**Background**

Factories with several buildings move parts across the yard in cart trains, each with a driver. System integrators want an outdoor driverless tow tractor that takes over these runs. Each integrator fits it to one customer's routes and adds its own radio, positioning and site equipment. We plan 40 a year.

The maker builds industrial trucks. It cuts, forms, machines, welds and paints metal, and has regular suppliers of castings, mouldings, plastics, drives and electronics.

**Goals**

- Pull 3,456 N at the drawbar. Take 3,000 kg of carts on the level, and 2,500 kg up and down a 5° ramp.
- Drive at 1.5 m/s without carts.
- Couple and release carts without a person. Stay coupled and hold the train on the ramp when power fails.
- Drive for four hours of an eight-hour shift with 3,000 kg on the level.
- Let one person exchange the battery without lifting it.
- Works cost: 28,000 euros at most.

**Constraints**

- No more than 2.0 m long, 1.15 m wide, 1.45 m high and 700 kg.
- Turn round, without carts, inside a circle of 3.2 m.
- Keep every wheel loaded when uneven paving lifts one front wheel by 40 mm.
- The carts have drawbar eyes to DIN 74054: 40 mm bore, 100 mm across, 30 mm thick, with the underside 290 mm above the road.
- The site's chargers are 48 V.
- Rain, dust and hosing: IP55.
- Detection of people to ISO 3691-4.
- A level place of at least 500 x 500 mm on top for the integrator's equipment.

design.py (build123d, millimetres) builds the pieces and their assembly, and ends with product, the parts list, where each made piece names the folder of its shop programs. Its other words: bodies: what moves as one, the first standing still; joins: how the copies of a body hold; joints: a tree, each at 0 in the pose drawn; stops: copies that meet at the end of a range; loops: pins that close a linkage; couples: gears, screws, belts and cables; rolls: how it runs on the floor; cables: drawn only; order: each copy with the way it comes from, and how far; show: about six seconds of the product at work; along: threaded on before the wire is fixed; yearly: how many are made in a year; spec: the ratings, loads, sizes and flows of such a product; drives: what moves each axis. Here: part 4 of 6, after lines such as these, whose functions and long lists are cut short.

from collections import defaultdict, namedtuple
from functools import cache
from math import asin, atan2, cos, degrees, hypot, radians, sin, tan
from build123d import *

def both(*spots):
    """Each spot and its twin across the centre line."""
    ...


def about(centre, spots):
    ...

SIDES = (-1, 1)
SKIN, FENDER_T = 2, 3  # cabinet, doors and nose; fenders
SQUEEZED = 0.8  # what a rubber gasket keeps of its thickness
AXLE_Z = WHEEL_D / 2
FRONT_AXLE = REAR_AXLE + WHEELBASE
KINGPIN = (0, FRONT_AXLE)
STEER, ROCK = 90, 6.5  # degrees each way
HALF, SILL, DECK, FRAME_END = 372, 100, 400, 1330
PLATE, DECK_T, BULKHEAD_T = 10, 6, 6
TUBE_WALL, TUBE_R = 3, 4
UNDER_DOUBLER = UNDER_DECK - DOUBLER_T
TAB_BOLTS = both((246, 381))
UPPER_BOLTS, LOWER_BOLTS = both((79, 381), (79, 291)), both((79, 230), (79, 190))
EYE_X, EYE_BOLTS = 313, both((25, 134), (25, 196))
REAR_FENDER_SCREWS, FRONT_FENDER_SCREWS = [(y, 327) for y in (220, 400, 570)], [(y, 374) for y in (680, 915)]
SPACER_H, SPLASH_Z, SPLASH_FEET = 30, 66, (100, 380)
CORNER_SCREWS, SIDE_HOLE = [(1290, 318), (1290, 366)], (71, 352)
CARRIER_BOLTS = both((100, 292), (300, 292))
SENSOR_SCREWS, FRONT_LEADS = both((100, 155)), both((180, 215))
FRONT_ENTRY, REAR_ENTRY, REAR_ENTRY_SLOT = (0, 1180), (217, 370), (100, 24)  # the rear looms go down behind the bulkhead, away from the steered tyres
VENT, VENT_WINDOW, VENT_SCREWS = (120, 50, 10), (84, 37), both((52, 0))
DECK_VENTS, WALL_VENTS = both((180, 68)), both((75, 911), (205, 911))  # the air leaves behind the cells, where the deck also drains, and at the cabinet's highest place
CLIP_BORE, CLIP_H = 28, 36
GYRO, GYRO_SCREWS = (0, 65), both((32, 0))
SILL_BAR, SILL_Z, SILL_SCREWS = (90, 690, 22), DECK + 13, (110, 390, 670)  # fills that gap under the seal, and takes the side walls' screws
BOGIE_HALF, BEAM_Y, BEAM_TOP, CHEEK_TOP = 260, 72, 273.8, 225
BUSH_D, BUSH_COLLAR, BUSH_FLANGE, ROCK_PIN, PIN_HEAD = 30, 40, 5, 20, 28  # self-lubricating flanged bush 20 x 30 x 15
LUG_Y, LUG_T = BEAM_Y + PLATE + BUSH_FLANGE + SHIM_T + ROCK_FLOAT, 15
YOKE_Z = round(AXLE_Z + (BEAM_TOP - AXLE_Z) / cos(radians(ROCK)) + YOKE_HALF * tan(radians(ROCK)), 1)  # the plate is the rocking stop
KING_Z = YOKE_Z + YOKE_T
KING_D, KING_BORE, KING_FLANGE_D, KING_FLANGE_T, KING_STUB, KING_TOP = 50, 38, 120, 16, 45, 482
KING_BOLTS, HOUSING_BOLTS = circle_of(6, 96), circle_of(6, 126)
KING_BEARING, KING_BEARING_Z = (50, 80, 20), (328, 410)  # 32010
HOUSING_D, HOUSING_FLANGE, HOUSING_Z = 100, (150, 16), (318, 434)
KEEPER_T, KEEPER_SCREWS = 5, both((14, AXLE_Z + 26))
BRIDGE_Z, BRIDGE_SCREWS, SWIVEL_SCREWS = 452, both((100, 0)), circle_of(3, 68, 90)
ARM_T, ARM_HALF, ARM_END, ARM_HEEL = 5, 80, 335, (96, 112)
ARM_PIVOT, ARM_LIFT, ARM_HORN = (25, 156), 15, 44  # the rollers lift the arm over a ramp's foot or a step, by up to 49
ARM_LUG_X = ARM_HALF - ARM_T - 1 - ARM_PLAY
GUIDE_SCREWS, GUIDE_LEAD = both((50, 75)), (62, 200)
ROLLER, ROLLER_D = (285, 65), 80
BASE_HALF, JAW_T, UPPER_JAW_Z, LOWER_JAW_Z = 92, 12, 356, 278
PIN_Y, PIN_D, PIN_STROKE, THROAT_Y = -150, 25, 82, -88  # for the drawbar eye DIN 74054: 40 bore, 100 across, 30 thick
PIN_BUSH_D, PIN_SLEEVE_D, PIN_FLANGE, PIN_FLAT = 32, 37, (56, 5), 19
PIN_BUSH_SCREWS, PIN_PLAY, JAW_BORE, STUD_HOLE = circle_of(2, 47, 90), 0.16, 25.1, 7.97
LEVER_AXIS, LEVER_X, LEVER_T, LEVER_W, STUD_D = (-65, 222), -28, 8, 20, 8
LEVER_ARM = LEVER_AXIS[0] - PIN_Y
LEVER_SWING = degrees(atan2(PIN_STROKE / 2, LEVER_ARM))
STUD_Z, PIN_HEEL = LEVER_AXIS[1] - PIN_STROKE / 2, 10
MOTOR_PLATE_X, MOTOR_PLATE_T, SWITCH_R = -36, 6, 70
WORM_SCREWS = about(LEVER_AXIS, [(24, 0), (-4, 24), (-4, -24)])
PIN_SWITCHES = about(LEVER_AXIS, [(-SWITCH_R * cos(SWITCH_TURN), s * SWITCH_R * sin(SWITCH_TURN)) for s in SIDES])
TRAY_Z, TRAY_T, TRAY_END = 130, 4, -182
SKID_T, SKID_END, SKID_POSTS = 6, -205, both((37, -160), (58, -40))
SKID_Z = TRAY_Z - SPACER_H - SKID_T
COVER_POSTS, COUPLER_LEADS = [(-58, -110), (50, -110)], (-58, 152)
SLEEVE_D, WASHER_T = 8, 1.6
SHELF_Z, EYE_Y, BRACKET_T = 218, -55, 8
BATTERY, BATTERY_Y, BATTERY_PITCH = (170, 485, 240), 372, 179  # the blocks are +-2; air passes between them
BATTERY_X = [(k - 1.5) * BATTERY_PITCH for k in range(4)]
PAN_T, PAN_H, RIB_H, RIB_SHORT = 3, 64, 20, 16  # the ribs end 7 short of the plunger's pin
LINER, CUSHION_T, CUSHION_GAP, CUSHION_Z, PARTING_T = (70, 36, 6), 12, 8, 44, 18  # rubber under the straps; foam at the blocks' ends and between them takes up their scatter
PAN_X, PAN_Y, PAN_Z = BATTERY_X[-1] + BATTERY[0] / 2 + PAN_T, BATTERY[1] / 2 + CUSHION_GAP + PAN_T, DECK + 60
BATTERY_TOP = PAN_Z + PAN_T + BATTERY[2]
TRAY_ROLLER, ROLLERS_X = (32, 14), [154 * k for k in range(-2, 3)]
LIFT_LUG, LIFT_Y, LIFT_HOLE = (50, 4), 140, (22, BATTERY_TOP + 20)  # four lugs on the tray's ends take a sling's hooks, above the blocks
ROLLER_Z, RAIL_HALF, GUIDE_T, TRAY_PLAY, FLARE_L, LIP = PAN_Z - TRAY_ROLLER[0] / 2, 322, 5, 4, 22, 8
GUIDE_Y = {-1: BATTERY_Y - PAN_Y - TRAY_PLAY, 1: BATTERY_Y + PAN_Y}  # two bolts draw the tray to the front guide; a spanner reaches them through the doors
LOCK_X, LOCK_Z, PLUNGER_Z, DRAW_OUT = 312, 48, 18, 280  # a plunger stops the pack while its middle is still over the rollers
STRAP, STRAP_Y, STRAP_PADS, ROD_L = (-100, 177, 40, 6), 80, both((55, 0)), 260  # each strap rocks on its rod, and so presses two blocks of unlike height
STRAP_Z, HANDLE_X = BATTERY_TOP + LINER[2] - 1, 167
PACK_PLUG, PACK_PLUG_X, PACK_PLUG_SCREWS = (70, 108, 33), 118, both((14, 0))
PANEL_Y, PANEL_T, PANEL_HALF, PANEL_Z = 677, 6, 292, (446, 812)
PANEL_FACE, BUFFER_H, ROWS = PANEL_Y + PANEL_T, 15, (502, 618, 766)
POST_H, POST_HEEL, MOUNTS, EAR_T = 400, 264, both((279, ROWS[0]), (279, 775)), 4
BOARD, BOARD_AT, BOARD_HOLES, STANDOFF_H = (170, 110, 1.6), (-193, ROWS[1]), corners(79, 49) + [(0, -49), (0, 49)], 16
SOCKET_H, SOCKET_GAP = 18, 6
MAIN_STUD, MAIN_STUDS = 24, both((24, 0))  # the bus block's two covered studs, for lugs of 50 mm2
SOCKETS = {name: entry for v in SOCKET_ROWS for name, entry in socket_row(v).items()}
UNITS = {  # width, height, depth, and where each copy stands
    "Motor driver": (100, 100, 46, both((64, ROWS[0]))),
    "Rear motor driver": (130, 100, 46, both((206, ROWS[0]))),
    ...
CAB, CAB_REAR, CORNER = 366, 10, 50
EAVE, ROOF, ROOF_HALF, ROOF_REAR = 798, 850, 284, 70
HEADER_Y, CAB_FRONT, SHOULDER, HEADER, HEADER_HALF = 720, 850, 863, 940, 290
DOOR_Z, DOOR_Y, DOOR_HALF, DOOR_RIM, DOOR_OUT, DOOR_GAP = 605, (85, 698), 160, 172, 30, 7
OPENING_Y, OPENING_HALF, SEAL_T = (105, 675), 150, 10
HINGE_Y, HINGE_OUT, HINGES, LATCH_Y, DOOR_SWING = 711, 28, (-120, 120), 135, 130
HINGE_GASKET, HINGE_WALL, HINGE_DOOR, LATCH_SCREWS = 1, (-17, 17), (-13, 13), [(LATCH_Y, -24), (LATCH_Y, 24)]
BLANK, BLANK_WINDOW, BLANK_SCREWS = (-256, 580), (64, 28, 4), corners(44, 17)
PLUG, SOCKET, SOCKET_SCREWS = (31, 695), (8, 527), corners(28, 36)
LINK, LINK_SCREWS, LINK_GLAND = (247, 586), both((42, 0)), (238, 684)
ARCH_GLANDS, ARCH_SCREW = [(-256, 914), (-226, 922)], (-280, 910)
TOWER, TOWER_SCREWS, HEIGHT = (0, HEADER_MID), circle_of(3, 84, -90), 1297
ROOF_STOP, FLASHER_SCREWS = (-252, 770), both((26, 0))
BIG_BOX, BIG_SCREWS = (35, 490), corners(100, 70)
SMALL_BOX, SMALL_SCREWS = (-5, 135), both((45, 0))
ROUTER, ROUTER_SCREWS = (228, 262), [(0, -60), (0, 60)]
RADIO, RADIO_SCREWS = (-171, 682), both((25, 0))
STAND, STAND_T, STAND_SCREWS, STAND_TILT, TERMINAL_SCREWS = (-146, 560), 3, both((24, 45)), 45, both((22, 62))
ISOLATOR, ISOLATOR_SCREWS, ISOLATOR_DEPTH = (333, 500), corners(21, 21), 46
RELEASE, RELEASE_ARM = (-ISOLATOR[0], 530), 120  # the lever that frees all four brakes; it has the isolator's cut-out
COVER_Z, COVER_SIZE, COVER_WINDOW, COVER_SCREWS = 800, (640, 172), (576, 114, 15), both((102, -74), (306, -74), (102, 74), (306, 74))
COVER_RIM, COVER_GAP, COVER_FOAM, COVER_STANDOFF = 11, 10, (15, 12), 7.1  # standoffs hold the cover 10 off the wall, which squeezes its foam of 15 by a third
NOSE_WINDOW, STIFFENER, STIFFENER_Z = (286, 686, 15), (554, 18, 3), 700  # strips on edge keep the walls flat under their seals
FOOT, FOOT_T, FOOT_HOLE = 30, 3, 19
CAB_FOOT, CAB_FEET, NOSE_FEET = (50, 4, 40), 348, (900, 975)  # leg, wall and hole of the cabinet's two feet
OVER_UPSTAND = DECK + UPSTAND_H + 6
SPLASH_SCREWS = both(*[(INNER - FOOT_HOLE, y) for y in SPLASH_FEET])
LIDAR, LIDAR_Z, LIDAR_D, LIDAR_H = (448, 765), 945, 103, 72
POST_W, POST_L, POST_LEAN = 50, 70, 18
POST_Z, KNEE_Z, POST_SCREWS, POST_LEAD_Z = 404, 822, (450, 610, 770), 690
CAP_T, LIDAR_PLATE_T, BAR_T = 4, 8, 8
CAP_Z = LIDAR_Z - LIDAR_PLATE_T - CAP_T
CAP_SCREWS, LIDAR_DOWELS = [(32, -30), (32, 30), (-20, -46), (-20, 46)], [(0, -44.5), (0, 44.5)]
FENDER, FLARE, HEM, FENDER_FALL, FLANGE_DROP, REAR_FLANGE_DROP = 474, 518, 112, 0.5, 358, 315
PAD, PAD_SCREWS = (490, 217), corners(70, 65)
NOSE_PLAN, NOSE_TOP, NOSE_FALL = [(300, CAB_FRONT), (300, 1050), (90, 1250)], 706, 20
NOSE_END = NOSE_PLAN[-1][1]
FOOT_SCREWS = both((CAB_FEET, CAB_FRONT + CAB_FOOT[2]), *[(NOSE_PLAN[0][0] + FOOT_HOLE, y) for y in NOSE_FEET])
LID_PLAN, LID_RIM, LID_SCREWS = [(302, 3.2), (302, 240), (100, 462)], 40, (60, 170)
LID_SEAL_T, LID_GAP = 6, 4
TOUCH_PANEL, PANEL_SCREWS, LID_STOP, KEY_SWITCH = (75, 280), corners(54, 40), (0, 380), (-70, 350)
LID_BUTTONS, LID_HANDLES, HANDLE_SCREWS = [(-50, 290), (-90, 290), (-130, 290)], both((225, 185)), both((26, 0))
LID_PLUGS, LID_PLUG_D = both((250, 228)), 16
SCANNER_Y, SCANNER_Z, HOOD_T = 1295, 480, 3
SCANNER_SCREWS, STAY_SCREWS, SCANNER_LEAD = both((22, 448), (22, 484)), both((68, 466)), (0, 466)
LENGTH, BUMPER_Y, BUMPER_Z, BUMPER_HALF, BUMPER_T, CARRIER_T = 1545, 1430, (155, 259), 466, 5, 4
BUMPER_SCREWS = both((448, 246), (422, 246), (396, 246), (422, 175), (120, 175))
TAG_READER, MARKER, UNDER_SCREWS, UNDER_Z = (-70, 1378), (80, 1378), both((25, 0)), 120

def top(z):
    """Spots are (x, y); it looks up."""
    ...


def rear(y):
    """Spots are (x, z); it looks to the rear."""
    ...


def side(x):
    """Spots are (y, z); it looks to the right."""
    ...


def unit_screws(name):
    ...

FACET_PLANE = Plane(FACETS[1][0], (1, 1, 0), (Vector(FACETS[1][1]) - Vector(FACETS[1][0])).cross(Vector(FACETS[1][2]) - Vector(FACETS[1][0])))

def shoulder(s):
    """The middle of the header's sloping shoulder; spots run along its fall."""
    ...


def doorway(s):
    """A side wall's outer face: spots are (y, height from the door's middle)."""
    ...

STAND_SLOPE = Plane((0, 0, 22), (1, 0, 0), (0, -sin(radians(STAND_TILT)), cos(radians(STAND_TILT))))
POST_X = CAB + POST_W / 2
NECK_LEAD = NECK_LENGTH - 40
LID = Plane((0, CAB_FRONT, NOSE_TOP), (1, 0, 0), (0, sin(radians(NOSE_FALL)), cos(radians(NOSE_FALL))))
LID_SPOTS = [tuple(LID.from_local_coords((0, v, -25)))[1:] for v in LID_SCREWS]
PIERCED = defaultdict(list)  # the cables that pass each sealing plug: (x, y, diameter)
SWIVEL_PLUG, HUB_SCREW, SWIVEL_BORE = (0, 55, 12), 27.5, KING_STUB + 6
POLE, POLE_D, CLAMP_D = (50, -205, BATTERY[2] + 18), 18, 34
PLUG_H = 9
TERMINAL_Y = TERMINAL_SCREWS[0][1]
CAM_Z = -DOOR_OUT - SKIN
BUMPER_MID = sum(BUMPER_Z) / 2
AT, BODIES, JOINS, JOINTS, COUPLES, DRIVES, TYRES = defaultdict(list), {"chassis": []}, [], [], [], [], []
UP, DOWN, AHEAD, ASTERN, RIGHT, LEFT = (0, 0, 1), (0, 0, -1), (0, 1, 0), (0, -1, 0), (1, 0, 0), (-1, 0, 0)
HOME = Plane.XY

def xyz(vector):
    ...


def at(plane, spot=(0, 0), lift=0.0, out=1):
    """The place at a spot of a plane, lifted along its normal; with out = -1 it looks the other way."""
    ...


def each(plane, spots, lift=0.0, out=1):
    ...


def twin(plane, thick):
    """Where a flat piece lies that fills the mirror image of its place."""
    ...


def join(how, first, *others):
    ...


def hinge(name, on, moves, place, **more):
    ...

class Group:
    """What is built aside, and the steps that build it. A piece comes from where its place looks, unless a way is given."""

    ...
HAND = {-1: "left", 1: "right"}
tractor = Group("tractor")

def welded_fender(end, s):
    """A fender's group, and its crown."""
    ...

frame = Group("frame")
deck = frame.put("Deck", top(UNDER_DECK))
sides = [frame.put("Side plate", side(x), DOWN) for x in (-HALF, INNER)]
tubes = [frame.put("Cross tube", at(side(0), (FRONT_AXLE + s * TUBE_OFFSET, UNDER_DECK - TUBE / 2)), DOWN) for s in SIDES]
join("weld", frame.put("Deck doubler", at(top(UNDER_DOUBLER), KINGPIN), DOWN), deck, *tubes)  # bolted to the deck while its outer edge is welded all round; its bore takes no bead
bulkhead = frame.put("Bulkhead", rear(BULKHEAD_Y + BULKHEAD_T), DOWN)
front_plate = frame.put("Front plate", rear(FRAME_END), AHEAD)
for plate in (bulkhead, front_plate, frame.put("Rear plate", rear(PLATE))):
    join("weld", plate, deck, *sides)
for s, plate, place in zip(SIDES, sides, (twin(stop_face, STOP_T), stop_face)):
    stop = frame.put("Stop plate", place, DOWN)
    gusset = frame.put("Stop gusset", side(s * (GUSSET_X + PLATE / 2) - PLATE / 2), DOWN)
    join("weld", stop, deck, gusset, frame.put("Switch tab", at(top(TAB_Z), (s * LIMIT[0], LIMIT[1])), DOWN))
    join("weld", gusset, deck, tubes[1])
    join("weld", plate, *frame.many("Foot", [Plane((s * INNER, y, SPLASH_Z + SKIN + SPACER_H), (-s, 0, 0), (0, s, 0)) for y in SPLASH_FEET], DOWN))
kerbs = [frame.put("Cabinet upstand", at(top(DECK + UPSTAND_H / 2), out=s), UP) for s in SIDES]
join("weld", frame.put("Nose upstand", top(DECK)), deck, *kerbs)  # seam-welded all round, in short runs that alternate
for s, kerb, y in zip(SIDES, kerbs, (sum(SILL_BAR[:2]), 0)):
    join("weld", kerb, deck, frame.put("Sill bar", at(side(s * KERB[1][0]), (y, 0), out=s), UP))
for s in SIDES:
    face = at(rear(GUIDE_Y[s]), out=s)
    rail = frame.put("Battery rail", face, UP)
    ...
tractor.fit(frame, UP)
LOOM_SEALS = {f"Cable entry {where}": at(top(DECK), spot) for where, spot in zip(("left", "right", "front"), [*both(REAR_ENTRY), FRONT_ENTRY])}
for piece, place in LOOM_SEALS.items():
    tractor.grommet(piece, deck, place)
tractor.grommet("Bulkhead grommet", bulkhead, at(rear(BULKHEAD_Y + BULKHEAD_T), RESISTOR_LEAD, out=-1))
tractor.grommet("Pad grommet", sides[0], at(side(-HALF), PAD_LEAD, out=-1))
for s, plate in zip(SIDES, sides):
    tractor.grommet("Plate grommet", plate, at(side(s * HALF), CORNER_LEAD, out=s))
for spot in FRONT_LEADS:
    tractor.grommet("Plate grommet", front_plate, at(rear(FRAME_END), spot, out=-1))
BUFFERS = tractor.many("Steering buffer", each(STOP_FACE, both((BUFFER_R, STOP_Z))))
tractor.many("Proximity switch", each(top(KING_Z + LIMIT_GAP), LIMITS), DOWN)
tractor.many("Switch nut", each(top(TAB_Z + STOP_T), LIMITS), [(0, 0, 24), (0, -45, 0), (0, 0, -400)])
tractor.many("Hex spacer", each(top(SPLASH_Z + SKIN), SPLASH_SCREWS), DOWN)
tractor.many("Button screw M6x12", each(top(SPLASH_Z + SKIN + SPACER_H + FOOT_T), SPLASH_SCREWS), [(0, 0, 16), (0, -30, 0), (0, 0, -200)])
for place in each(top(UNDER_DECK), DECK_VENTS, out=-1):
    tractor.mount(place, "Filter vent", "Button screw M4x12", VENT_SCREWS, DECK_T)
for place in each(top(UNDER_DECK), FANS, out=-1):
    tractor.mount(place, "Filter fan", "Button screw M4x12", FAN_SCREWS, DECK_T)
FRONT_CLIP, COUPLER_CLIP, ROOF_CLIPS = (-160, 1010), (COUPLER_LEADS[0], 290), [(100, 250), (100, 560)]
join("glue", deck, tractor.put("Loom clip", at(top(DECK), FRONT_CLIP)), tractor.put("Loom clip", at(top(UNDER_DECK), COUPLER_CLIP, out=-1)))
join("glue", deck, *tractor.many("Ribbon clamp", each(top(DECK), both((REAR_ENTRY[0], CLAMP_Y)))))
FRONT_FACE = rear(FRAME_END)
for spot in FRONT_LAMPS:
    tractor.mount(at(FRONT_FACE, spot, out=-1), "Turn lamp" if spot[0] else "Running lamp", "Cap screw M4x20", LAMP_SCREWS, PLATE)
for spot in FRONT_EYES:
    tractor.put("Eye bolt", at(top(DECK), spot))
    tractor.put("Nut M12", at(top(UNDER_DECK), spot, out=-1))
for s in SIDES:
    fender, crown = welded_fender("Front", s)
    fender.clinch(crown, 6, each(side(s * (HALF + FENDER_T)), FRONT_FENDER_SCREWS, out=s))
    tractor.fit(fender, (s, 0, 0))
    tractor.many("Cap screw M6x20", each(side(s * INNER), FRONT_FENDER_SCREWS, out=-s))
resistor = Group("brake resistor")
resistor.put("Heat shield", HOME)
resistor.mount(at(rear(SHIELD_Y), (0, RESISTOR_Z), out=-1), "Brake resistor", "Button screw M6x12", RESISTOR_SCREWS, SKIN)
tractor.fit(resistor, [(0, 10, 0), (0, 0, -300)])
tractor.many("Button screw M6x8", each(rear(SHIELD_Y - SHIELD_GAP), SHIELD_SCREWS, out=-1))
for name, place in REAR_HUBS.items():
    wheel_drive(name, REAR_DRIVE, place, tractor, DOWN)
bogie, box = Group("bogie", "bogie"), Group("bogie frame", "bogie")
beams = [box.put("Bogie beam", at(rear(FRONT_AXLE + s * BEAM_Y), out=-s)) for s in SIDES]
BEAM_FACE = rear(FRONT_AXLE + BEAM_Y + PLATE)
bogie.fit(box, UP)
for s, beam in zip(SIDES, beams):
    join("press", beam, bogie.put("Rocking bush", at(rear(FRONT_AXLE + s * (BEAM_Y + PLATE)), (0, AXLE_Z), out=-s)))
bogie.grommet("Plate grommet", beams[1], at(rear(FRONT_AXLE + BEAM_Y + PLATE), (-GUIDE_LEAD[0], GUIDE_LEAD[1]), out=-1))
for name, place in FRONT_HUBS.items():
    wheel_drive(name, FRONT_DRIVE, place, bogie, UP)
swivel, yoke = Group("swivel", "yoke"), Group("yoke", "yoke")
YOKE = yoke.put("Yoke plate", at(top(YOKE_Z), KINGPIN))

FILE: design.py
join("weld", YOKE, *yoke.many("Yoke lug", [at(rear(FRONT_AXLE + s * LUG_Y), out=-s) for s in SIDES], DOWN))
swivel.fit(yoke, UP)
king = lambda z, out=1: at(top(z), KINGPIN, out=out)
kingpin = swivel.put("Kingpin", king(KING_Z))
LOOM_SEALS["Kingpin plug"] = king(KING_Z - 3)
join("press", kingpin, swivel.put("Kingpin plug", LOOM_SEALS["Kingpin plug"], DOWN))
swivel.many("Cap screw M10x30", each(king(YOKE_Z), KING_BOLTS, out=-1))
bearings, LOWER_RACE, UPPER_RACE = Group("swivel bearings"), king(KING_BEARING_Z[0]), king(KING_BEARING_Z[1] + KING_BEARING[2], -1)
barrel = bearings.put("Kingpin housing", king(UNDER_DOUBLER))
join("press", barrel, bearings.put("Taper cup", LOWER_RACE, DOWN), bearings.put("Taper cup", UPPER_RACE, UP))
bearings.put("Taper cone", LOWER_RACE, DOWN, "yoke")
join("press", barrel, bearings.put("Kingpin seal", king(HOUSING_Z[0]), DOWN))
swivel.fit(bearings, UP)
swivel.put("Taper cone", UPPER_RACE, UP)
swivel.put("Kingpin locknut", king(KING_BEARING_Z[1] + KING_BEARING[2]))
join("press", kingpin, swivel.put("Kingpin liner", king(KING_TOP)))
swivel.fit(bogie, DOWN)
lug = rear(FRONT_AXLE + LUG_Y + LUG_T)
swivel.many("Shim", [at(rear(FRONT_AXLE + s * (BEAM_Y + PLATE + BUSH_FLANGE)), (0, AXLE_Z), out=-s) for s in SIDES], DOWN, "bogie")
swivel.put("Rocking pin", at(rear(FRONT_AXLE - LUG_Y - LUG_T), (0, AXLE_Z), out=-1), ASTERN)
swivel.put("Keeper plate", at(lug, out=-1), [(0, 0, 4), (0, 60, 0)])
swivel.many("Cap screw M6x16", each(lug, KEEPER_SCREWS, -KEEPER_T, -1))
arm, PIVOT = Group("sensor arm", "sensor arm"), (BEAM_FACE.origin.Y + ARM_PIVOT[0], ARM_PIVOT[1])
halves = [arm.put(f"Sensor arm {HAND[s]}", at(HOME, (0, BEAM_FACE.origin.Y)), (s, 0, 0)) for s in SIDES]
join("weld", *halves)
GUIDE_SENSOR = at(rear(FRONT_AXLE + ARM_END), (0, GUIDE_SCREWS[0][1]), out=-1)
arm.mount(GUIDE_SENSOR, "Guide sensor", "Cap screw M5x16", both((GUIDE_SCREWS[1][0], 0)), ARM_T)
for s, half in zip(SIDES, halves):
    join("press", half, arm.put("Arm bush", at(side(s * (ARM_HALF - ARM_T)), PIVOT, out=-s)))
    place, roller = at(side(s * ARM_HALF), (FRONT_AXLE + ROLLER[0], ROLLER[1]), out=s), f"{HAND[s]} guard roller"
    arm.unit(place, "Roller stud", ("Guard roller", roller))
    arm.put("Nylon nut M8", at(place, lift=-ARM_T, out=-1))
    hinge(roller, "sensor arm", roller, place)
swivel.fit(arm, AHEAD)
for s in SIDES:
    swivel.put("Shoulder screw", at(side(s * ARM_LUG_X), PIVOT, out=s), body="bogie")
tractor.fit(swivel, DOWN)  # the housing's flange is bedded on sealant, which is not drawn
tractor.many("Cap screw M10x30", each(king(DECK), HOUSING_BOLTS))
bridge = Group("swivel encoder")
bridge.put("Encoder bridge", king(DECK))
bridge.mount(king(BRIDGE_Z), ["Swivel encoder case", ("Swivel encoder hub", "yoke")], "Cap screw M4x10", SWIVEL_SCREWS, SKIN)
tractor.fit(bridge, UP)
tractor.put("Set screw M4x6", at(rear(FRONT_AXLE + KING_STUB / 2 + 6), (0, BRIDGE_Z + HUB_SCREW), out=-1), body="yoke")
tractor.many("Button screw M6x8", each(king(DECK + SKIN), BRIDGE_SCREWS))
# No motor turns the swivel: the difference between the two front wheels' speeds steers it, and their grip holds it
hinge("steer", "chassis", "yoke", king(AXLE_Z), range=[-STEER, STEER], holds_by="load")
hinge("rock", "yoke", "bogie", Plane(king(AXLE_Z).origin, z_dir=AHEAD), range=[-ROCK, ROCK], holds_by="load")  # the road moves it
hinge("sensor arm", "bogie", "sensor arm", at(side(0), PIVOT), range=[0, ARM_LIFT], holds_by="load")  # the road lifts it, and its weight lowers it
STOPS = [{"joint": "steer", "at": s * STEER, "between": [YOKE, buffer]} for s, buffer in zip(SIDES, BUFFERS)]
STOPS += [{"joint": "rock", "at": s * ROCK, "between": [YOKE, beams[1]]} for s in SIDES]
STOPS += [{"joint": "sensor arm", "at": angle, "between": [halves[1], beams[1]]} for angle in (0, ARM_LIFT)]

# 4. Rear fenders, screwed on from outside, and splash plate
CHARGING_PAD = at(side(-FENDER), PAD, out=-1)
for s in SIDES:
    fender, crown = welded_fender("Rear", s)
    if s < 0:
        fender.mount(CHARGING_PAD, "Charging pad", "Button screw M5x12", PAD_SCREWS, FENDER_T)
    tractor.fit(fender, (s, 0, 0))
    tractor.many("Button screw M6x12", each(side(s * (HALF + FENDER_T)), REAR_FENDER_SCREWS, out=s), [(120 * s, 0, 0)])
    for place in each(side(s * FENDER), REAR_FENDER_SCREWS, out=s):
        tractor.grommet("Fender plug", crown, place)
tractor.put("Splash plate", HOME, DOWN)
tractor.many("Button screw M6x10", each(top(SPLASH_Z), SPLASH_SCREWS, out=-1))

# 5. Coupler and eye brackets
REAR_FACE = rear(0)
jaws, head = Group("jaws"), Group("jaw weldment")
base = head.put("Upper base", REAR_FACE)
lower_jaw = head.put("Lower jaw", top(LOWER_JAW_Z), ASTERN)
web = head.put("Jaw web", side(-PLATE / 2), UP)
throat = head.put("Throat", rear(THROAT_Y), UP)
upper_jaw = head.put("Upper jaw", top(UPPER_JAW_Z))
rib = head.put("Jaw rib", top(UPPER_JAW_Z + JAW_T))
join("weld", base, lower_jaw, web, upper_jaw, rib)
join("weld", upper_jaw, web, throat, rib)
join("weld", lower_jaw, web, throat)
jaws.fit(head, UP)
BUSH_PLACE = at(top(LOWER_JAW_Z), (0, PIN_Y))
BUSH = jaws.put("Pin bush", BUSH_PLACE, DOWN)
jaws.many("Cap screw M4x16", each(BUSH_PLACE, PIN_BUSH_SCREWS, -PIN_FLANGE[1], -1))
seat = Group("coupler seat")
base = seat.put("Lower base", REAR_FACE)
tray = seat.put("Coupler tray", top(TRAY_Z), ASTERN)
MOTOR_PLATE = side(MOTOR_PLATE_X)
join("weld", seat.put("Motor plate", MOTOR_PLATE, UP), base, tray)
join("weld", base, tray)
tractor.fit(seat, ASTERN)
tractor.many("Bolt M10x20", each(REAR_FACE, LOWER_BOLTS, PLATE))
tractor.grommet("Plate grommet", base, at(REAR_FACE, COUPLER_LEADS, PLATE))
LEVER = Plane((LEVER_X, *LEVER_AXIS), (0, -LEVER_ARM, -PIN_STROKE / 2), RIGHT)
worm = tractor.unit(at(MOTOR_PLATE, LEVER_AXIS), "Worm gearmotor", ("Worm wheel shaft", "pin lever", LEVER), way=LEFT)
tractor.many("Button screw M5x14", each(MOTOR_PLATE, WORM_SCREWS, MOTOR_PLATE_T))
tractor.many("Proximity switch", each(side(LEVER_X - 1), PIN_SWITCHES, out=-1))
tractor.many("Switch nut", each(MOTOR_PLATE, PIN_SWITCHES, out=-1))
tractor.put("Pin lever", LEVER, body="pin lever")
tractor.put("Nylon nut M8", at(LEVER, lift=LEVER_T), body="pin lever")
tractor.fit(jaws, UP)
tractor.many("Bolt M10x20", each(REAR_FACE, UPPER_BOLTS, PLATE))
STUD = at(top(STUD_Z), (0, PIN_Y))
PIN = tractor.put("Coupler pin", STUD, body="coupler pin")
DOWEL = tractor.put("Dowel 8x40", at(side(LEVER_X - 1), (PIN_Y, STUD_Z)), LEFT, "coupler pin")
join("press", PIN, DOWEL)
tractor.many("Hex spacer", each(top(SKID_Z + SKID_T), SKID_POSTS), DOWN)
tractor.many("Button screw M6x12", each(top(TRAY_Z + TRAY_T), SKID_POSTS))
tractor.put("Coupler cover", HOME, ASTERN)
tractor.many("Tapping screw", each(top(TRAY_Z), COVER_POSTS, out=-1))
tractor.put("Skid plate", top(SKID_Z), DOWN)
tractor.many("Skid sleeve", each(top(SKID_Z), SKID_POSTS), DOWN)
tractor.many("Washer M6", each(top(SKID_Z), SKID_POSTS, out=-1))
tractor.many("Button screw M6x16", each(top(SKID_Z - WASHER_T), SKID_POSTS, out=-1))
hinge("pin lever", "chassis", "pin lever", at(LEVER, out=-1), range=[0, round(2 * LEVER_SWING, 1)])
JOINTS.append({"name": "coupler pin", "type": "slide", "on": "chassis", "moves": "coupler pin", "at": xyz(STUD.origin), "axis": UP, "range": [0, PIN_STROKE]})
STOPS += [{"joint": "coupler pin", "at": lift, "between": [DOWEL, BUSH]} for lift in (0, PIN_STROKE)]
LOOPS = [{"between": ["pin lever", "coupler pin"], "type": "slot", "at": [LEVER_X + LEVER_T / 2, PIN_Y, STUD_Z], "axis": RIGHT, "along": xyz(LEVER.x_dir)}]
DRIVES.append({"joint": "pin lever", "by": worm, "rated": 12, "peak": 20, "speed": 36, "brake": True})  # it has no brake of its own: its worm locks itself
for s in SIDES:
    bracket, x = Group(f"{HAND[s]} eye bracket"), s * EYE_X
    back = bracket.put("Bracket back", at(REAR_FACE, (x, 0)))
    rib = bracket.put("Bracket rib", side(x - BRACKET_T / 2), ASTERN)
    for plate in (bracket.put("Bracket foot", at(top(SILL + 4), (x, 0)), DOWN), bracket.put("Bracket shelf", at(top(SHELF_Z), (x, 0)))):
        join("weld", plate, back, rib)
    join("weld", back, rib)
    tractor.fit(bracket, ASTERN)
    tractor.many("Cap screw M10x18", each(at(REAR_FACE, (x, 0)), EYE_BOLTS, BRACKET_T))
    tractor.put("Eye bolt", at(top(SHELF_Z + BRACKET_T), (x, EYE_Y)))
    tractor.put("Nut M12", at(top(SHELF_Z), (x, EYE_Y), out=-1), [(0, 0, -16), (0, -80, 0)])

# 6. Floor sensors, bumper and corner sensors
sensors = Group("floor sensors")
sensors.put("Sensor bracket", HOME)
for piece, spot in (("Tag reader", TAG_READER), ("Marker sensor", MARKER)):
    sensors.mount(at(top(UNDER_Z), spot, out=-1), piece, "Button screw M4x10", UNDER_SCREWS, HOOD_T)
tractor.fit(sensors, AHEAD)
tractor.many("Button screw M6x12", each(FRONT_FACE, SENSOR_SCREWS, -HOOD_T, -1))
bumper, beam = Group("bumper"), Group("bumper beam")
carrier = beam.put("Bumper carrier", HOME)
back = beam.put("Bumper back", rear(BUMPER_Y + BUMPER_T), AHEAD)
for gusset in beam.many("Bumper gusset", [side(x) for x in (-334, 330)], DOWN):
    join("weld", gusset, carrier, back)
join("weld", carrier, back)
bumper.fit(beam, UP)
bumper.mount(at(rear(BUMPER_Y + BUMPER_T), (0, BUMPER_MID), out=-1), "Bumper", "Black screw M8x16", about((0, -BUMPER_MID), BUMPER_SCREWS), BUMPER_T)
tractor.fit(bumper, AHEAD)
tractor.many("Bolt M8x14", each(FRONT_FACE, CARRIER_BOLTS, -CARRIER_T, -1))
CORNER_AT = (CORNER_SCREWS[0][0] + 4, (CORNER_SCREWS[0][1] + CORNER_SCREWS[1][1]) / 2)
CORNER_SENSORS = [at(rear(CORNER_AT[0] + 38), (s * (HALF + 24), CORNER_AT[1]), out=-1) for s in SIDES]
for s, place in zip(SIDES, CORNER_SENSORS):
    tractor.put("Corner bracket", Plane((s * HALF, *CORNER_AT), (s, 0, 0), (0, 0, s)), (s, 0, 0))
    tractor.many("Button screw M6x12", each(side(s * (HALF + HOOD_T)), CORNER_SCREWS, out=s))
    tractor.mount(place, "Corner sensor", "Button screw M4x10", [(0, -30), (0, 30)], HOOD_T)

# 7. Batteries and control plate
tractor.put("Gyro", at(top(DECK), GYRO))
tractor.many("Button screw M4x10", each(at(top(DECK + 4), GYRO), GYRO_SCREWS))
for s in SIDES:
    for k, place in enumerate(each(rear(GUIDE_Y[s] - s * PLATE), [(x, ROLLER_Z) for x in ROLLERS_X], out=s), 1):
        roller = f"{'front' if s > 0 else 'rear'} tray roller {k}"
        tractor.unit(place, "Track stud", ("Track roller", roller), way=[place.z_dir * 20])
        hinge(roller, "chassis", roller, place)
pack, welded, PAN = Group("battery pack"), Group("tray weldment"), at(top(PAN_Z), (0, BATTERY_Y))
pan = welded.put("Battery tray", PAN)
join("weld", pan, *welded.many("Tray rib", [at(side(k * BATTERY_PITCH), (BATTERY_Y, PAN_Z + PAN_T)) for k in (-1, 0, 1)], UP))
for s in SIDES:
    join("weld", pan, *welded.many("Lifting lug", each(side(s * PAN_X), about((BATTERY_Y, 0), both((LIFT_Y, 0))), out=s)))
pack.fit(welded, UP)
LOCKS = both((LOCK_X, PAN_Z + LOCK_Z))
pack.clinch(pan, 6, each(rear(BATTERY_Y + PAN_Y - PAN_T), LOCKS))
pads = [place for s in SIDES for place in each(rear(BATTERY_Y + s * (PAN_Y - PAN_T)), [(x, PAN_Z + CUSHION_Z) for x in BATTERY_X], out=s)]
join("glue", pan, *pack.many("Battery cushion", pads, UP))
POLES = []
for x in BATTERY_X:
    block = pack.put("Battery", at(PAN, (x, 0), PAN_T))
    if x < BATTERY_X[-1]:
        join("glue", block, pack.put("Battery spacer", at(side(x + BATTERY[0] / 2 - 2), (BATTERY_Y, PAN_Z + BATTERY[2] / 2))))
    for place in each(top(BATTERY_TOP), about((x, BATTERY_Y), both(POLE[:2]))):
        POLES.append(place)
        join("clamp", pack.put("Pole clamp" if len(POLES) < 8 else "Main fuse", place), block)
for s in SIDES:
    clamp, places = Group(f"{HAND[s]} hold-down"), [Plane((s * BATTERY_PITCH, BATTERY_Y + y, STRAP_Z), (s, 0, 0), UP) for y in (-STRAP_Y, STRAP_Y)]
    clamp.put("Pack handle", at(top(STRAP_Z + STRAP[3]), (s * (BATTERY_PITCH + HANDLE_X), BATTERY_Y)))
    for place in places:
        join("glue", clamp.put("Battery strap", place, DOWN), *clamp.many("Battery pad", each(place, STRAP_PADS, out=-1)))
        clamp.put("Button screw M6x12", at(place, (HANDLE_X, 0), out=-1))
    pack.many("Tie rod M6x260", [at(place, lift=PAN_Z + PAN_T + RIB_H - 12 + ROD_L - STRAP_Z) for place in places])
    pack.fit(clamp, UP)
    pack.many("Nylon nut M6", [at(place, lift=STRAP[3]) for place in places])
PLUG_PLACE = at(places[1], (PACK_PLUG_X, 0), STRAP[3])
pack.unit(PLUG_PLACE, "Battery plug", "Battery socket")
pack.many("Cap screw M6x30", each(PLUG_PLACE, PACK_PLUG_SCREWS, PACK_PLUG[2] - 8))
tractor.fit(pack, [(760, 0, 0)])
tractor.many("Bolt M6x12", each(rear(GUIDE_Y[1] + GUIDE_T), LOCKS, out=-1))
plunger, place = Group("tray stop"), at(rear(GUIDE_Y[1]), (LOCK_X, PAN_Z + PLUNGER_Z), out=-1)
plunger.unit(place, "Plunger body", "Plunger pin")
plunger.put("Plunger nut", at(place, lift=GUIDE_T), ASTERN)
tractor.fit(plunger, [(0, 30, 0)])
POSTS, PANEL = rear(PANEL_Y - BUFFER_H), rear(PANEL_FACE)
tractor.many("Rubber buffer", each(POSTS, MOUNTS, out=-1))
tractor.many("Nylon nut M6", each(POSTS, MOUNTS, FOOT_T), [(0, -12, 0), (0, 0, 30)])
controls = Group("controls")
plate = controls.put("Control plate", PANEL)
BOARD_PLACE = at(PANEL, BOARD_AT, PANEL_T - STANDOFF_H, -1)
join("press", plate, *controls.many("Standoff", each(BOARD_PLACE, BOARD_HOLES, -STANDOFF_H), ASTERN))
board = Group("controller")
join("solder", board.put("Controller board", BOARD_PLACE), *[board.put(piece, at(BOARD_PLACE, spot, BOARD[2])) for piece, spot in SOCKETS.values()])
controls.fit(board, AHEAD)
controls.many("Cap screw M3x8", each(BOARD_PLACE, BOARD_HOLES, BOARD[2]))
for name, (*_, spots) in UNITS.items():
    for spot in spots:
        controls.put(name, at(PANEL, spot, out=-1))
        controls.many("Cap screw M4x10", each(PANEL, about(spot, unit_screws(name)), -EAR_T, -1))
tractor.fit(controls, [(0, 5, 0), (0, 0, 450)])
tractor.many("Button screw M6x12", each(PANEL, MOUNTS, out=-1))

# 8. The cabinet is welded, dressed and lowered on
cabinet, shell = Group("cabinet"), Group("cabinet shell")
header = shell.put("Header", HOME)
arch = shell.put("Header arch", rear(HEADER_Y + SKIN))
front_wall = shell.put("Front wall", rear(CAB_FRONT), AHEAD)
walls = [shell.put("Side wall", side(x), ASTERN) for x in (SKIN - CAB, CAB)]
rear_wall = shell.put("Rear wall", HOME, ASTERN)
roof = shell.put("Roof", HOME)
for s, place in zip(SIDES, (twin(FACET_PLANE, -SKIN), FACET_PLANE)):
    join("weld", shell.put("Corner facet", place, (s, -1, 1)), roof, rear_wall)
join("weld", header, arch, front_wall, *walls)
join("weld", roof, arch, rear_wall, *walls)
join("weld", rear_wall, *walls, *shell.many("Cabinet tab", each(HOME, [(x, 0) for x, _ in TAB_BOLTS]), ASTERN))
join("weld", front_wall, *shell.many("Cabinet foot", [Plane((s * CAB_FEET, CAB_FRONT, DECK), AHEAD, RIGHT) for s in SIDES], AHEAD))
join("weld", front_wall, shell.put("Wall stiffener", Plane((0, CAB_FRONT - SKIN, STIFFENER_Z), LEFT, UP), ASTERN))
join("weld", rear_wall, shell.put("Wall stiffener", Plane((0, CAB_REAR + SKIN, OVER_UPSTAND), RIGHT, UP), AHEAD))
for s, wall in zip(SIDES, walls):
    places = [Plane((s * CAB, sum(OPENING_Y) / 2, DOOR_Z + v), (0, -s, 0), UP) for v in (-OPENING_HALF - STIFFENER[2], OPENING_HALF)]
    join("weld", wall, *shell.many("Wall stiffener", places, (s, 0, 0)))
cabinet.fit(shell, UP)
WALL, ROOF_FACE, COVER = rear(CAB_REAR), top(ROOF), at(rear(CAB_FRONT), (0, COVER_Z), out=-1)
cabinet.clinch(rear_wall, 4, each(at(WALL, BLANK), BLANK_SCREWS, -SKIN, -1))
cabinet.clinch(roof, 4, each(at(ROOF_FACE, STAND), STAND_SCREWS, -SKIN, -1))
join("press", front_wall, *cabinet.many("Cover standoff", each(COVER, COVER_SCREWS, -SKIN), [(0, -40, 0), (0, 0, -600)]))
join("glue", roof, *cabinet.many("Loom clip", each(top(ROOF - SKIN), ROOF_CLIPS, out=-1)))
join("glue", front_wall, cabinet.put("Nose seal", at(rear(CAB_FRONT), out=-1)))
cabinet.put("Blanking gasket", at(WALL, BLANK))
cabinet.put("Blanking plate", at(WALL, BLANK, SQUEEZED * SKIN))
cabinet.many("Button screw M4x8", each(at(WALL, BLANK), BLANK_SCREWS, SQUEEZED * SKIN + SKIN))
cabinet.grommet("Blanking plug", rear_wall, at(WALL, PLUG))
cabinet.mount(at(WALL, SOCKET), ["Charge socket", "Socket flap"], "Button screw M4x8", SOCKET_SCREWS, SKIN)
cabinet.mount(at(WALL, LINK), ["Data link", "Link hood", "Link plug", "Link lens"], "Button screw M4x10", LINK_SCREWS, SKIN, [(0, 70, 0), (0, 0, -300)])
cabinet.gland(12, at(WALL, LINK_GLAND))
ISOLATOR_PLACE, RELEASE_PLACE = each(rear(CAB_FRONT), (ISOLATOR, RELEASE), out=-1)
cabinet.put("Isolator", ISOLATOR_PLACE)
detent = cabinet.unit(RELEASE_PLACE, "Release case", ("Release lever", "brake release"))
hinge("brake release", "chassis", "brake release", at(RELEASE_PLACE, out=-1), range=[0, 90], holds_by=detent)  # turned, it stands out over the fender
for place in (ISOLATOR_PLACE, RELEASE_PLACE):
    cabinet.many("Button screw M4x8", each(place, ISOLATOR_SCREWS, -SKIN, -1), [(0, -60, 0), (0, 0, -300)])
cabinet.clinch(arch, 4, each(rear(HEADER_Y + SKIN), [ARCH_SCREW], out=-1))
cabinet.put("Button screw M4x8", at(rear(HEADER_Y), ARCH_SCREW))
for spot in ARCH_GLANDS:
    cabinet.gland(16, at(rear(HEADER_Y), spot))
cabinet.mount(at(top(HEADER), TOWER), ["Tower base", "Amber lens", "Red lens", "Tower cap"], "Button screw M5x12", TOWER_SCREWS, SKIN)
for place in each(rear(CAB_FRONT - SKIN), WALL_VENTS):
    cabinet.put("Filter vent", place, [(0, -21, 0), (0, 0, -600)])
    cabinet.many("Button screw M4x8", each(place, VENT_SCREWS, -SKIN, -1))
cabinet.button(at(top(HEADER), ROOF_STOP), "Stop button", "Stop head")
place = at(ROOF_FACE, BIG_BOX)
cabinet.mount(place, ["Equipment box", "Equipment box lid", *[("Box catch", None, at(place, (s * 102, 0))) for s in SIDES]], "Button screw M5x12", BIG_SCREWS, SKIN)
place = at(ROOF_FACE, SMALL_BOX)
BOX_GLANDS = [at(rear(SMALL_BOX[1] - 50), (SMALL_BOX[0] + 10, ROOF + 26)), at(side(SMALL_BOX[0] - 67), (SMALL_BOX[1] + 25, ROOF + 34), out=-1)]
cabinet.mount(place, ["Switch box", *[("Box gland", None, gland) for gland in BOX_GLANDS], ("Box knob", None, at(place, (-20, 5), 58)), ("Box button", None, at(place, (46, 5), 58))],
              "Button screw M5x12", SMALL_SCREWS, SKIN)
cabinet.mount(at(ROOF_FACE, ROUTER), ["Radio router", "Router lid"], "Button screw M5x12", ROUTER_SCREWS, SKIN)
cabinet.mount(at(ROOF_FACE, RADIO), "Position receiver", "Button screw M5x12", RADIO_SCREWS, SKIN)
stand = Group("roof terminal")
stand.put("Terminal stand", at(ROOF_FACE, STAND))
TERMINAL = at(Plane(at(ROOF_FACE, STAND).location * STAND_SLOPE.location), (0, TERMINAL_Y))
stand.mount(TERMINAL, ["Roof terminal", "Terminal screen"], "Button screw M4x8", about((0, -TERMINAL_Y), TERMINAL_SCREWS), STAND_T)
cabinet.fit(stand, UP)
cabinet.many("Button screw M4x8", each(at(ROOF_FACE, STAND), STAND_SCREWS, STAND_T))
NECKS = {}

for s, wall in zip(SIDES, walls):
    hand, out, lean = HAND[s], Vector(s, 0, 0), radians(POST_LEAN)
    cabinet.mount(shoulder(s), "Flasher", "Button screw M4x6", FLASHER_SCREWS, SKIN)
    arm, knee = Group(f"{hand} lidar arm"), (s * POST_X, LIDAR[1], KNEE_Z)
    NECKS[s] = Plane(knee, (s * cos(lean), 0, -sin(lean)), (s * sin(lean), 0, cos(lean)))
    cap = Plane((s * LIDAR[0], LIDAR[1], CAP_Z), out, UP)
    post = arm.put("Lidar post", Plane(knee, out, UP))
    join("weld", post, arm.put("Post bar", at(side(s * (CAB + TUBE_WALL)), (LIDAR[1], 0), out=s), DOWN))
    neck = arm.put("Lidar neck", NECKS[s])
    join("weld", neck, post, arm.put("Arm cap", cap))
    cabinet.fit(arm, out)
    cabinet.many("Button screw M6x12", each(side(s * (CAB - SKIN)), [(LIDAR[1], z) for z in POST_SCREWS], out=-s))
    cabinet.grommet("Post grommet", post, at(side(s * (CAB - SKIN)), (LIDAR[1], POST_LEAD_Z), out=-s))
    cabinet.grommet("Arm grommet", neck, Plane(NECKS[s].from_local_coords((-POST_W / 2, 0, NECK_LEAD)), z_dir=-NECKS[s].x_dir))
    lidar, place, rotor = Group(f"{hand} lidar"), at(top(LIDAR_Z), (s * LIDAR[0], LIDAR[1])), f"{hand} lidar rotor"
    join("press", lidar.put("Lidar plate", at(cap, lift=CAP_T)), *lidar.many("Dowel 4x12", each(place, LIDAR_DOWELS, -LIDAR_PLATE_T)))
    parts = lidar.mount(place, ["Lidar base", ("Lidar rotor", rotor), "Lidar window", "Lidar cap"], "Lidar screw", [(0, 0)], LIDAR_PLATE_T)
    cabinet.fit(lidar, UP)
    cabinet.many("Button screw M5x10", each(cap, CAP_SCREWS, out=-1))
    hinge(rotor, "chassis", rotor, place)
    DRIVES.append({"joint": rotor, "by": parts[:2], "rated": 0.02, "peak": 0.05, "speed": 3600})
    way, leaf, turn = doorway(s), f"{hand} door", f"{hand} latch"
    join("glue", wall, cabinet.put("Door seal", way))
    door, latch = Group(leaf, leaf), at(way, (LATCH_Y, 0), DOOR_OUT)
    pan, ends = Group(f"{leaf} pan", leaf), [Plane(way.location * side(y).location) for y in (DOOR_Y[0], DOOR_Y[1] - SKIN)]
    join("weld", pan.put("Door", way), pan.put("Door end", ends[0], ASTERN), pan.put("Door hinge end", ends[1], AHEAD))
    door.fit(pan, UP)
    lock = door.mount(latch, ["Latch case", ("Latch handle", turn)], "Button screw M4x6", about((-LATCH_Y, 0), LATCH_SCREWS), SKIN)
    for v in HINGES:
        friction = door.unit(at(way, (HINGE_Y, v)), "Hinge leaf", ("Hinge frame", "chassis"), "Leaf gasket", ("Frame gasket", "chassis"), way=AHEAD)[:2]
        door.many("Button screw M4x8", [Plane(way.from_local_coords((DOOR_Y[1] - SKIN, v + w, 17)), z_dir=ASTERN) for w in HINGE_DOOR])
    cabinet.fit(door, out)
    cabinet.many("Cap screw M4x10", each(way, [(HINGE_Y, v + w) for v in HINGES for w in HINGE_WALL], -SKIN, -1))
    cabinet.put("Latch cam", latch, -out, turn)
    cabinet.put("Button screw M5x10", at(latch, lift=CAM_Z - 3, out=-1), body=turn)
    hinge(leaf, "chassis", leaf, Plane(way.from_local_coords((HINGE_Y, 0, HINGE_OUT)), z_dir=(0, 0, s)), range=[0, DOOR_SWING], after={turn: 90}, holds_by=friction)
    hinge(turn, leaf, turn, latch, range=[0, 90], holds_by=lock)
    STOPS.append({"joint": leaf, "at": DOOR_SWING, "between": [f"Door-{len(AT['Door'])}", post]})
join("glue", tractor.put("Deck seal", HOME), *kerbs, "Nose upstand-1")
tractor.fit(cabinet, UP)
tractor.many("Cap screw M8x12", each(REAR_FACE, TAB_BOLTS, SKIN))
tractor.many("Cap screw M6x10", each(top(DECK + CAB_FOOT[1]), FOOT_SCREWS[:2]))
for s in SIDES:
    tractor.many("Button screw M6x8", each(side(s * CAB), [(y, SILL_Z) for y in SILL_SCREWS], out=s))
cover, place = Group("front cover"), at(COVER, lift=COVER_GAP + SKIN)
join("glue", cover.put("Front cover", place), cover.put("Cover gasket", at(place, lift=-SKIN, out=-1)))
tractor.fit(cover, AHEAD)
tractor.many("Button screw M5x10", each(place, COVER_SCREWS))

# 9. Nose, scanner and lid
nose, shell = Group("nose"), Group("nose shell")
body = shell.put("Nose", HOME)
for s in SIDES:
    join("weld", body, *shell.many("Foot", [Plane((s * NOSE_PLAN[0][0], y, DECK), (s, 0, 0), (0, -s, 0)) for y in NOSE_FEET], (s, 0, 0)))
nose.fit(shell, UP)
for s in SIDES:
    nose.clinch(body, 5, each(side(s * (NOSE_PLAN[0][0] - SKIN)), LID_SPOTS, out=-s))
nose.clinch(body, 6, each(rear(NOSE_END - SKIN), STAY_SCREWS))
nose.grommet("Sheet grommet", body, at(rear(NOSE_END), SCANNER_LEAD, out=-1))
eye, SCANNER = Group("scanner"), at(rear(SCANNER_Y + HOOD_T), (0, SCANNER_Z), out=-1)
eye.put("Scanner stay", HOME)
eye.put("Scanner hood", HOME, AHEAD)
eye.mount(SCANNER, ["Scanner", "Scanner window"], "Button screw M5x16", about((0, -SCANNER_Z), SCANNER_SCREWS), 2 * HOOD_T)
nose.fit(eye, AHEAD)
nose.many("Button screw M6x10", each(rear(NOSE_END + HOOD_T), STAY_SCREWS, out=-1))
tractor.fit(nose, [(0, 20, 0), (0, 0, 700)])
tractor.many("Cap screw M6x10", each(top(DECK + FOOT_T), FOOT_SCREWS[2:]))
lid = Group("lid")
sheet = lid.put("Nose lid", LID)
join("glue", sheet, lid.put("Lid seal", at(LID, lift=-SKIN - LID_SEAL_T), -LID.z_dir))
for place in each(LID, LID_PLUGS):
    lid.grommet("Lid plug", sheet, place)
join("glue", *lid.mount(at(LID, TOUCH_PANEL), ["Touch panel", "Touch screen"], "Button screw M4x6", PANEL_SCREWS, SKIN))
for spot in LID_HANDLES:
    lid.mount(at(LID, spot), "Lid handle", "Button screw M4x8", HANDLE_SCREWS, SKIN)
lid.button(at(LID, LID_STOP), "Stop button", "Stop head")
lid.button(at(LID, KEY_SWITCH), "Key switch", "Key knob")
for spot in LID_BUTTONS:
    lid.button(at(LID, spot), "Push button", "Button cap")
tractor.fit(lid, [(0, 8, 0), LID.z_dir * 600])
for s in SIDES:
    tractor.many("Button screw M5x10", each(side(s * LID_PLAN[0][0]), LID_SPOTS, out=s))


# ---------------------------------------------------------------- harness
# Supply rails
#   48 V, 300 A   four 12 V blocks in series > main fuse on the plus pole > battery connector > isolator > two contactors in series > bus block (50 mm2);
#                 117 A at the drives' rated power, 280 A at their peak
#   48 V          bus block > rear drivers (fused 80 A), front drivers and brake chopper (fused 63 A), each on a pair of 10 mm2 cores, 12 across
#   48 V, 30 A    charging pad, and charging socket through the charge relay > fused ways of the bus block, on the battery's side of the contactors (2 x 6 mm2)
#   24 V, 10 A    isolator > bus block > converter > controller board (5 A fuse) and through it the drivers' logic; safety controller, contactor coils, brakes and both fans
#   24 V, 2 A     safety controller, through two contacts in series > the coupler's H-bridge on the controller board, which has no other supply
#   12 V, 8 A     isolator > bus block > converter > navigation computer, Ethernet switch, lidars and the equipment on the roof
# Drivers and inputs
#   each wheel    three sheathed phase cores (front 4 mm2, 6.5 across; rear 10 mm2, 8 across), a lead for Hall sensors and thermistor, brake lead and encoder lead > its own driver,
#                 on the controller's CAN line; one more lead carries the driver's stop input, its brake's 24 V and its encoder's tracks to the safety controller
#   descents      the chopper switches the resistor in at 60 V, above the chargers' 58.8 V, on two silicone cores of 6 mm2; 2500 kg down 5 degrees returns 1.5 kW,
#                 which warms it by 50 K on a ramp of 100 m if the pack is full; its thermal switch > safety controller, which stops the train while the resistor still brakes
#   stop circuit  both stop buttons, bumper, scanner, corner sensors, the release lever's switch and the computer's obstacle output > safety controller, on two channels.
#                 A trip cuts the coupler's supply at once; the drivers brake at 0.7 m/s2 with a trailer and keep steering; at standstill, or as soon as the encoders
#                 leave that ramp, or after 3 s, it drops both contactors and the brakes' 24 V, the rear brakes last
#   safe speed    four wheel encoders, swivel encoder and the coupler's pin-down switch > safety controller; it trips over 0.9 m/s, or over 1.7 m/s while that switch
#                 reports the pin down, so that a broken lead counts as towing; it picks the scanner's field by speed, direction and the bogie's angle
#   low objects   the lidars' lowest beams come down to 200 high at 2.1 m ahead of the bumper; the computer keeps what they saw, and holds its obstacle output open
#   charging      the socket's pilot contact > safety controller, which opens the contactors and only then closes the charge relay; the fans run on
#   coupler       worm gear motor > the controller's H-bridge, which stops at its current limit; its two proximity switches > the controller's inputs
#   guidance      guide sensor and gyro > CAN, and the swivel's angle through the safety controller; tag reader, data link and touch panel > RS-485, with a TVS array at each socket; marker and limit sensors > inputs
#   signals       tower, melody horn, flashers and front lamps > the controller's lamp drivers; buttons > the touch panel's inputs
#   pushing       while the key is held, on two channels, the safety controller feeds the brakes with the contactors open, and closes them above 0.5 m/s;
#                 with no power at all, the lever on the front wall frees all four by Bowden cables, and its switch bars driving until it is back
#   lidars        power and data > Ethernet switch > navigation computer > controller
# The cabinet's leads, the isolator's too, are made up with it on the bench, and are plugged in through its windows and doors
# Each thinner lead is one sheath with its feed, return and signals; the ties along the looms are left out
CABLES = []
SHEATH, RED, ORANGE, GREY_LEAD, PALE_LEAD = "black rubber", "#b3201a plastic", "#d9701a plastic", "#77797c plastic", "#c9c8c0 plastic"


def cable(d, finish, *way, bend=4):
    """Straight runs between corners, which are rounded to so many diameters; a name on the way is the body that carries what follows."""
    body, points = "chassis", []
    for item in way:
        if isinstance(item, str):
            body = item
        else:
            points.append((body, Vector(item)))
    runs = [q - p for (_, p), (_, q) in zip(points, points[1:])]
    needs = [0, *[bend * d * tan(radians(a.get_angle(b) / 2)) for a, b in zip(runs, runs[1:])], 0]
    through = []
    for k, run in enumerate(runs):
        share = [min(1, runs[j].length / max(needs[j] + needs[j + 1], 1)) if 0 <= j < len(runs) else 1 for j in (k - 1, k, k + 1)]
        for (body, corner), back in ((points[k], needs[k] * min(share[:2])), (points[k + 1], -needs[k + 1] * min(share[1:]))):
            spot = corner + run.normalized() * back
            if not through or (spot - Vector(through[-1][1])).length > 1:
                through.append([body, xyz(spot), xyz(run.normalized())])
        for piece, place in LOOM_SEALS.items():
            p, q = (place.to_local_coords(point) for _, point in points[k:k + 2])
            if p.Z * q.Z < 0 and max(hypot(p.X, p.Y), hypot(q.X, q.Y)) < REAR_ENTRY_SLOT[0] / 2:
                PIERCED[piece].append((p.X, p.Y, d))
    CABLES.append({"d": d, "finish": finish, "through": through})


def loose_cable(d, start, *points, end):
    """A black lead that lies or hangs in free curves; it leaves and arrives in the directions `start` and `end`."""
    points = [Vector(p) for p in points]
    ways = [Vector(start), *[(q - p).normalized() + (r - q).normalized() for p, q, r in zip(points, points[1:], points[2:])], Vector(end)]
    CABLES.append({"d": d, "finish": SHEATH, "through": [["chassis", xyz(p), xyz(way.normalized())] for p, way in zip(points, ways)]})


def loom(way, seat):
    """The way of one cable in a bundle, at its seat beside the bundle's middle."""
    points = [Vector(p) for p in way]
    runs = [(q - p).normalized() for p, q in zip(points, points[1:])]
    shift = Plane((0, 0, 0), RIGHT, runs[0]).from_local_coords((*seat, 0))
    beside = [points[0] + shift]
    for point, a, b in zip(points[1:], runs, runs[1:] + runs[-1:]):
        corner = shift - a * shift.dot(a + b) / a.dot(a + b)
        beside.append(point + corner)
        shift = corner - b * corner.dot(b)
    return beside


def lead(place, spot, reach, way=UP):
    """A plug of a unit, and the first corner so far from it; spot and way are the unit's own."""
    return [place.from_local_coords(Vector(spot) + Vector(way) * far) for far in (0, reach)]


def port(name, row, u=0, lane=780, copy=0):
    """A socket in a unit's upper (1), middle (0) or lower (-1) row, and the corner ahead of it at y = lane."""
    _, height, depth, spots = UNITS[name]
    x, z = spots[copy][0] + u, spots[copy][1] + row * (height / 2 - 10)
    return [(x, PANEL_FACE + depth + PLUG_H, z), (x, lane, z)]


def plug(name, lane=760, u=0):
    """A socket of the controller board; leads that share one leave it side by side."""
    x, v = SOCKETS[name][1]
    end = BOARD_PLACE.from_local_coords((x + u, v, BOARD[2] + SOCKET_H))
    return [end, (end.X, lane, end.Z)]


def jumper(d, finish, a, b):
    cable(d, finish, *a, *b[::-1])


# Battery, main circuit and charging
MAIN, BRANCH, CHARGE_CORE, BOWDEN, OVER = 13, 12, 7, 5, PANEL_Z[1] + 18  # diameters; leads cross the control plate at this height
ROOF_LOOM = [(ROOF_CLIPS[0][0], y, z) for y, z in ((170, ROOF - SKIN - CLIP_H), (590, ROOF - SKIN - CLIP_H), (660, OVER), (745, OVER))]
lug = lambda pole, u, v: pole.from_local_coords((u, v, 21))  # the pack's leads lie low, so that it rolls out through the right door
pack_plug = lambda u, v: PLUG_PLACE.from_local_coords((u, v, PACK_PLUG[2] / 2))
for a, b in zip(POLES[1::2], POLES[2::2]):
    cable(MAIN, SHEATH, lug(a, CLAMP_D / 2, 0), lug(b, -CLAMP_D / 2, 0))
cable(MAIN, SHEATH, lug(POLES[0], 0, CLAMP_D / 2), lug(POLES[0], 0, 80), (pack_plug(-17, 0).X, *tuple(lug(POLES[0], 0, 80))[1:]), pack_plug(-17, -130), pack_plug(-17, 28 - PACK_PLUG[1]))
cable(MAIN, RED, lug(POLES[-1], 0, 60), lug(POLES[-1], 0, 90), pack_plug(17, -110), pack_plug(17, 28 - PACK_PLUG[1]))
ISOLATOR_POLES = [ISOLATOR_PLACE.from_local_coords((u, 17.5, 12 - ISOLATOR_DEPTH)) for u in (-13, 13)]
(x, y, _), z = ISOLATOR_POLES[0], pack_plug(0, 0).Z
cable(MAIN, RED, pack_plug(17, PACK_PLUG[1]), pack_plug(17, 130), (x, 660, z), (x, y, z), ISOLATOR_POLES[0])
cable(MAIN, SHEATH, pack_plug(-17, PACK_PLUG[1]), pack_plug(-17, 122), (306, 618, z), (306, 812, z), *port("Bus block", 0, MAIN_STUDS[0][0], 812)[::-1])
cable(MAIN, RED, ISOLATOR_POLES[1], ISOLATOR_POLES[1] + Vector(0, 0, 50), *port("Contactor", 1, 14, y, 1)[::-1])
jumper(MAIN, RED, port("Contactor", -1, 14, copy=1), port("Contactor", -1, -6))
jumper(MAIN, RED, port("Contactor", 1, 12), port("Bus block", 0, MAIN_STUDS[1][0]))
jumper(9, RED, port("Contactor", 1, -10, 796, 1), port("Bus block", 1, 43, 796))
cable(10, ORANGE, *lead(at(WALL, SOCKET), (0, 0, -32), 42, DOWN), (60, 84, 770), *loom(ROOF_LOOM, (0, 6)), (SOCKET[0] + 60, 815, OVER - 6), (23, 815, 770), *port("Bus block", 1, -44, 815)[::-1])
cable(3, GREY_LEAD, *lead(at(WALL, SOCKET), (-12, 0, -32), 30, DOWN), (45, 72, 790), *loom(ROOF_LOOM, (-9.5, 2)), (-60, 752, OVER), *port("Safety controller", 1, -12, 752)[::-1])
jumper(4, GREY_LEAD, port("Safety controller", 1, 36, 809), port("Bus block", 1, -30, 809))
for k, s in enumerate(SIDES):
    jumper(BRANCH, ORANGE, port("Bus block", -1, (-22, 42)[k], 794), port("Rear motor driver", 1, -38 * s, 794, k))
    jumper(BRANCH, ORANGE, port("Bus block", -1, (-6, 10)[k], 803), port("Motor driver", 1, -43 * s, 803, k))
jumper(BRANCH, ORANGE, port("Bus block", -1, 26, 824), port("Brake chopper", -1, -8, 824))
jumper(5, ORANGE, port("Bus block", 1, -14, 762), port("Converter 24 V", -1, 20, 762))
jumper(5, ORANGE, port("Bus block", 1, 2, 752), port("Converter 12 V", -1, 0, 752))

# Control plate and fans
jumper(5, RED, port("Converter 24 V", -1, -35, 755), plug("supply", 755))
jumper(5, RED, port("Converter 24 V", -1, -15, 762), port("Safety controller", 1, 24, 762))
jumper(5, RED, port("Converter 12 V", 1, 15, 772), port("Navigation computer", 1, 60, 772))
jumper(5, RED, port("Converter 12 V", 1, -15, 760), port("Ethernet switch", 1, 28, 760))
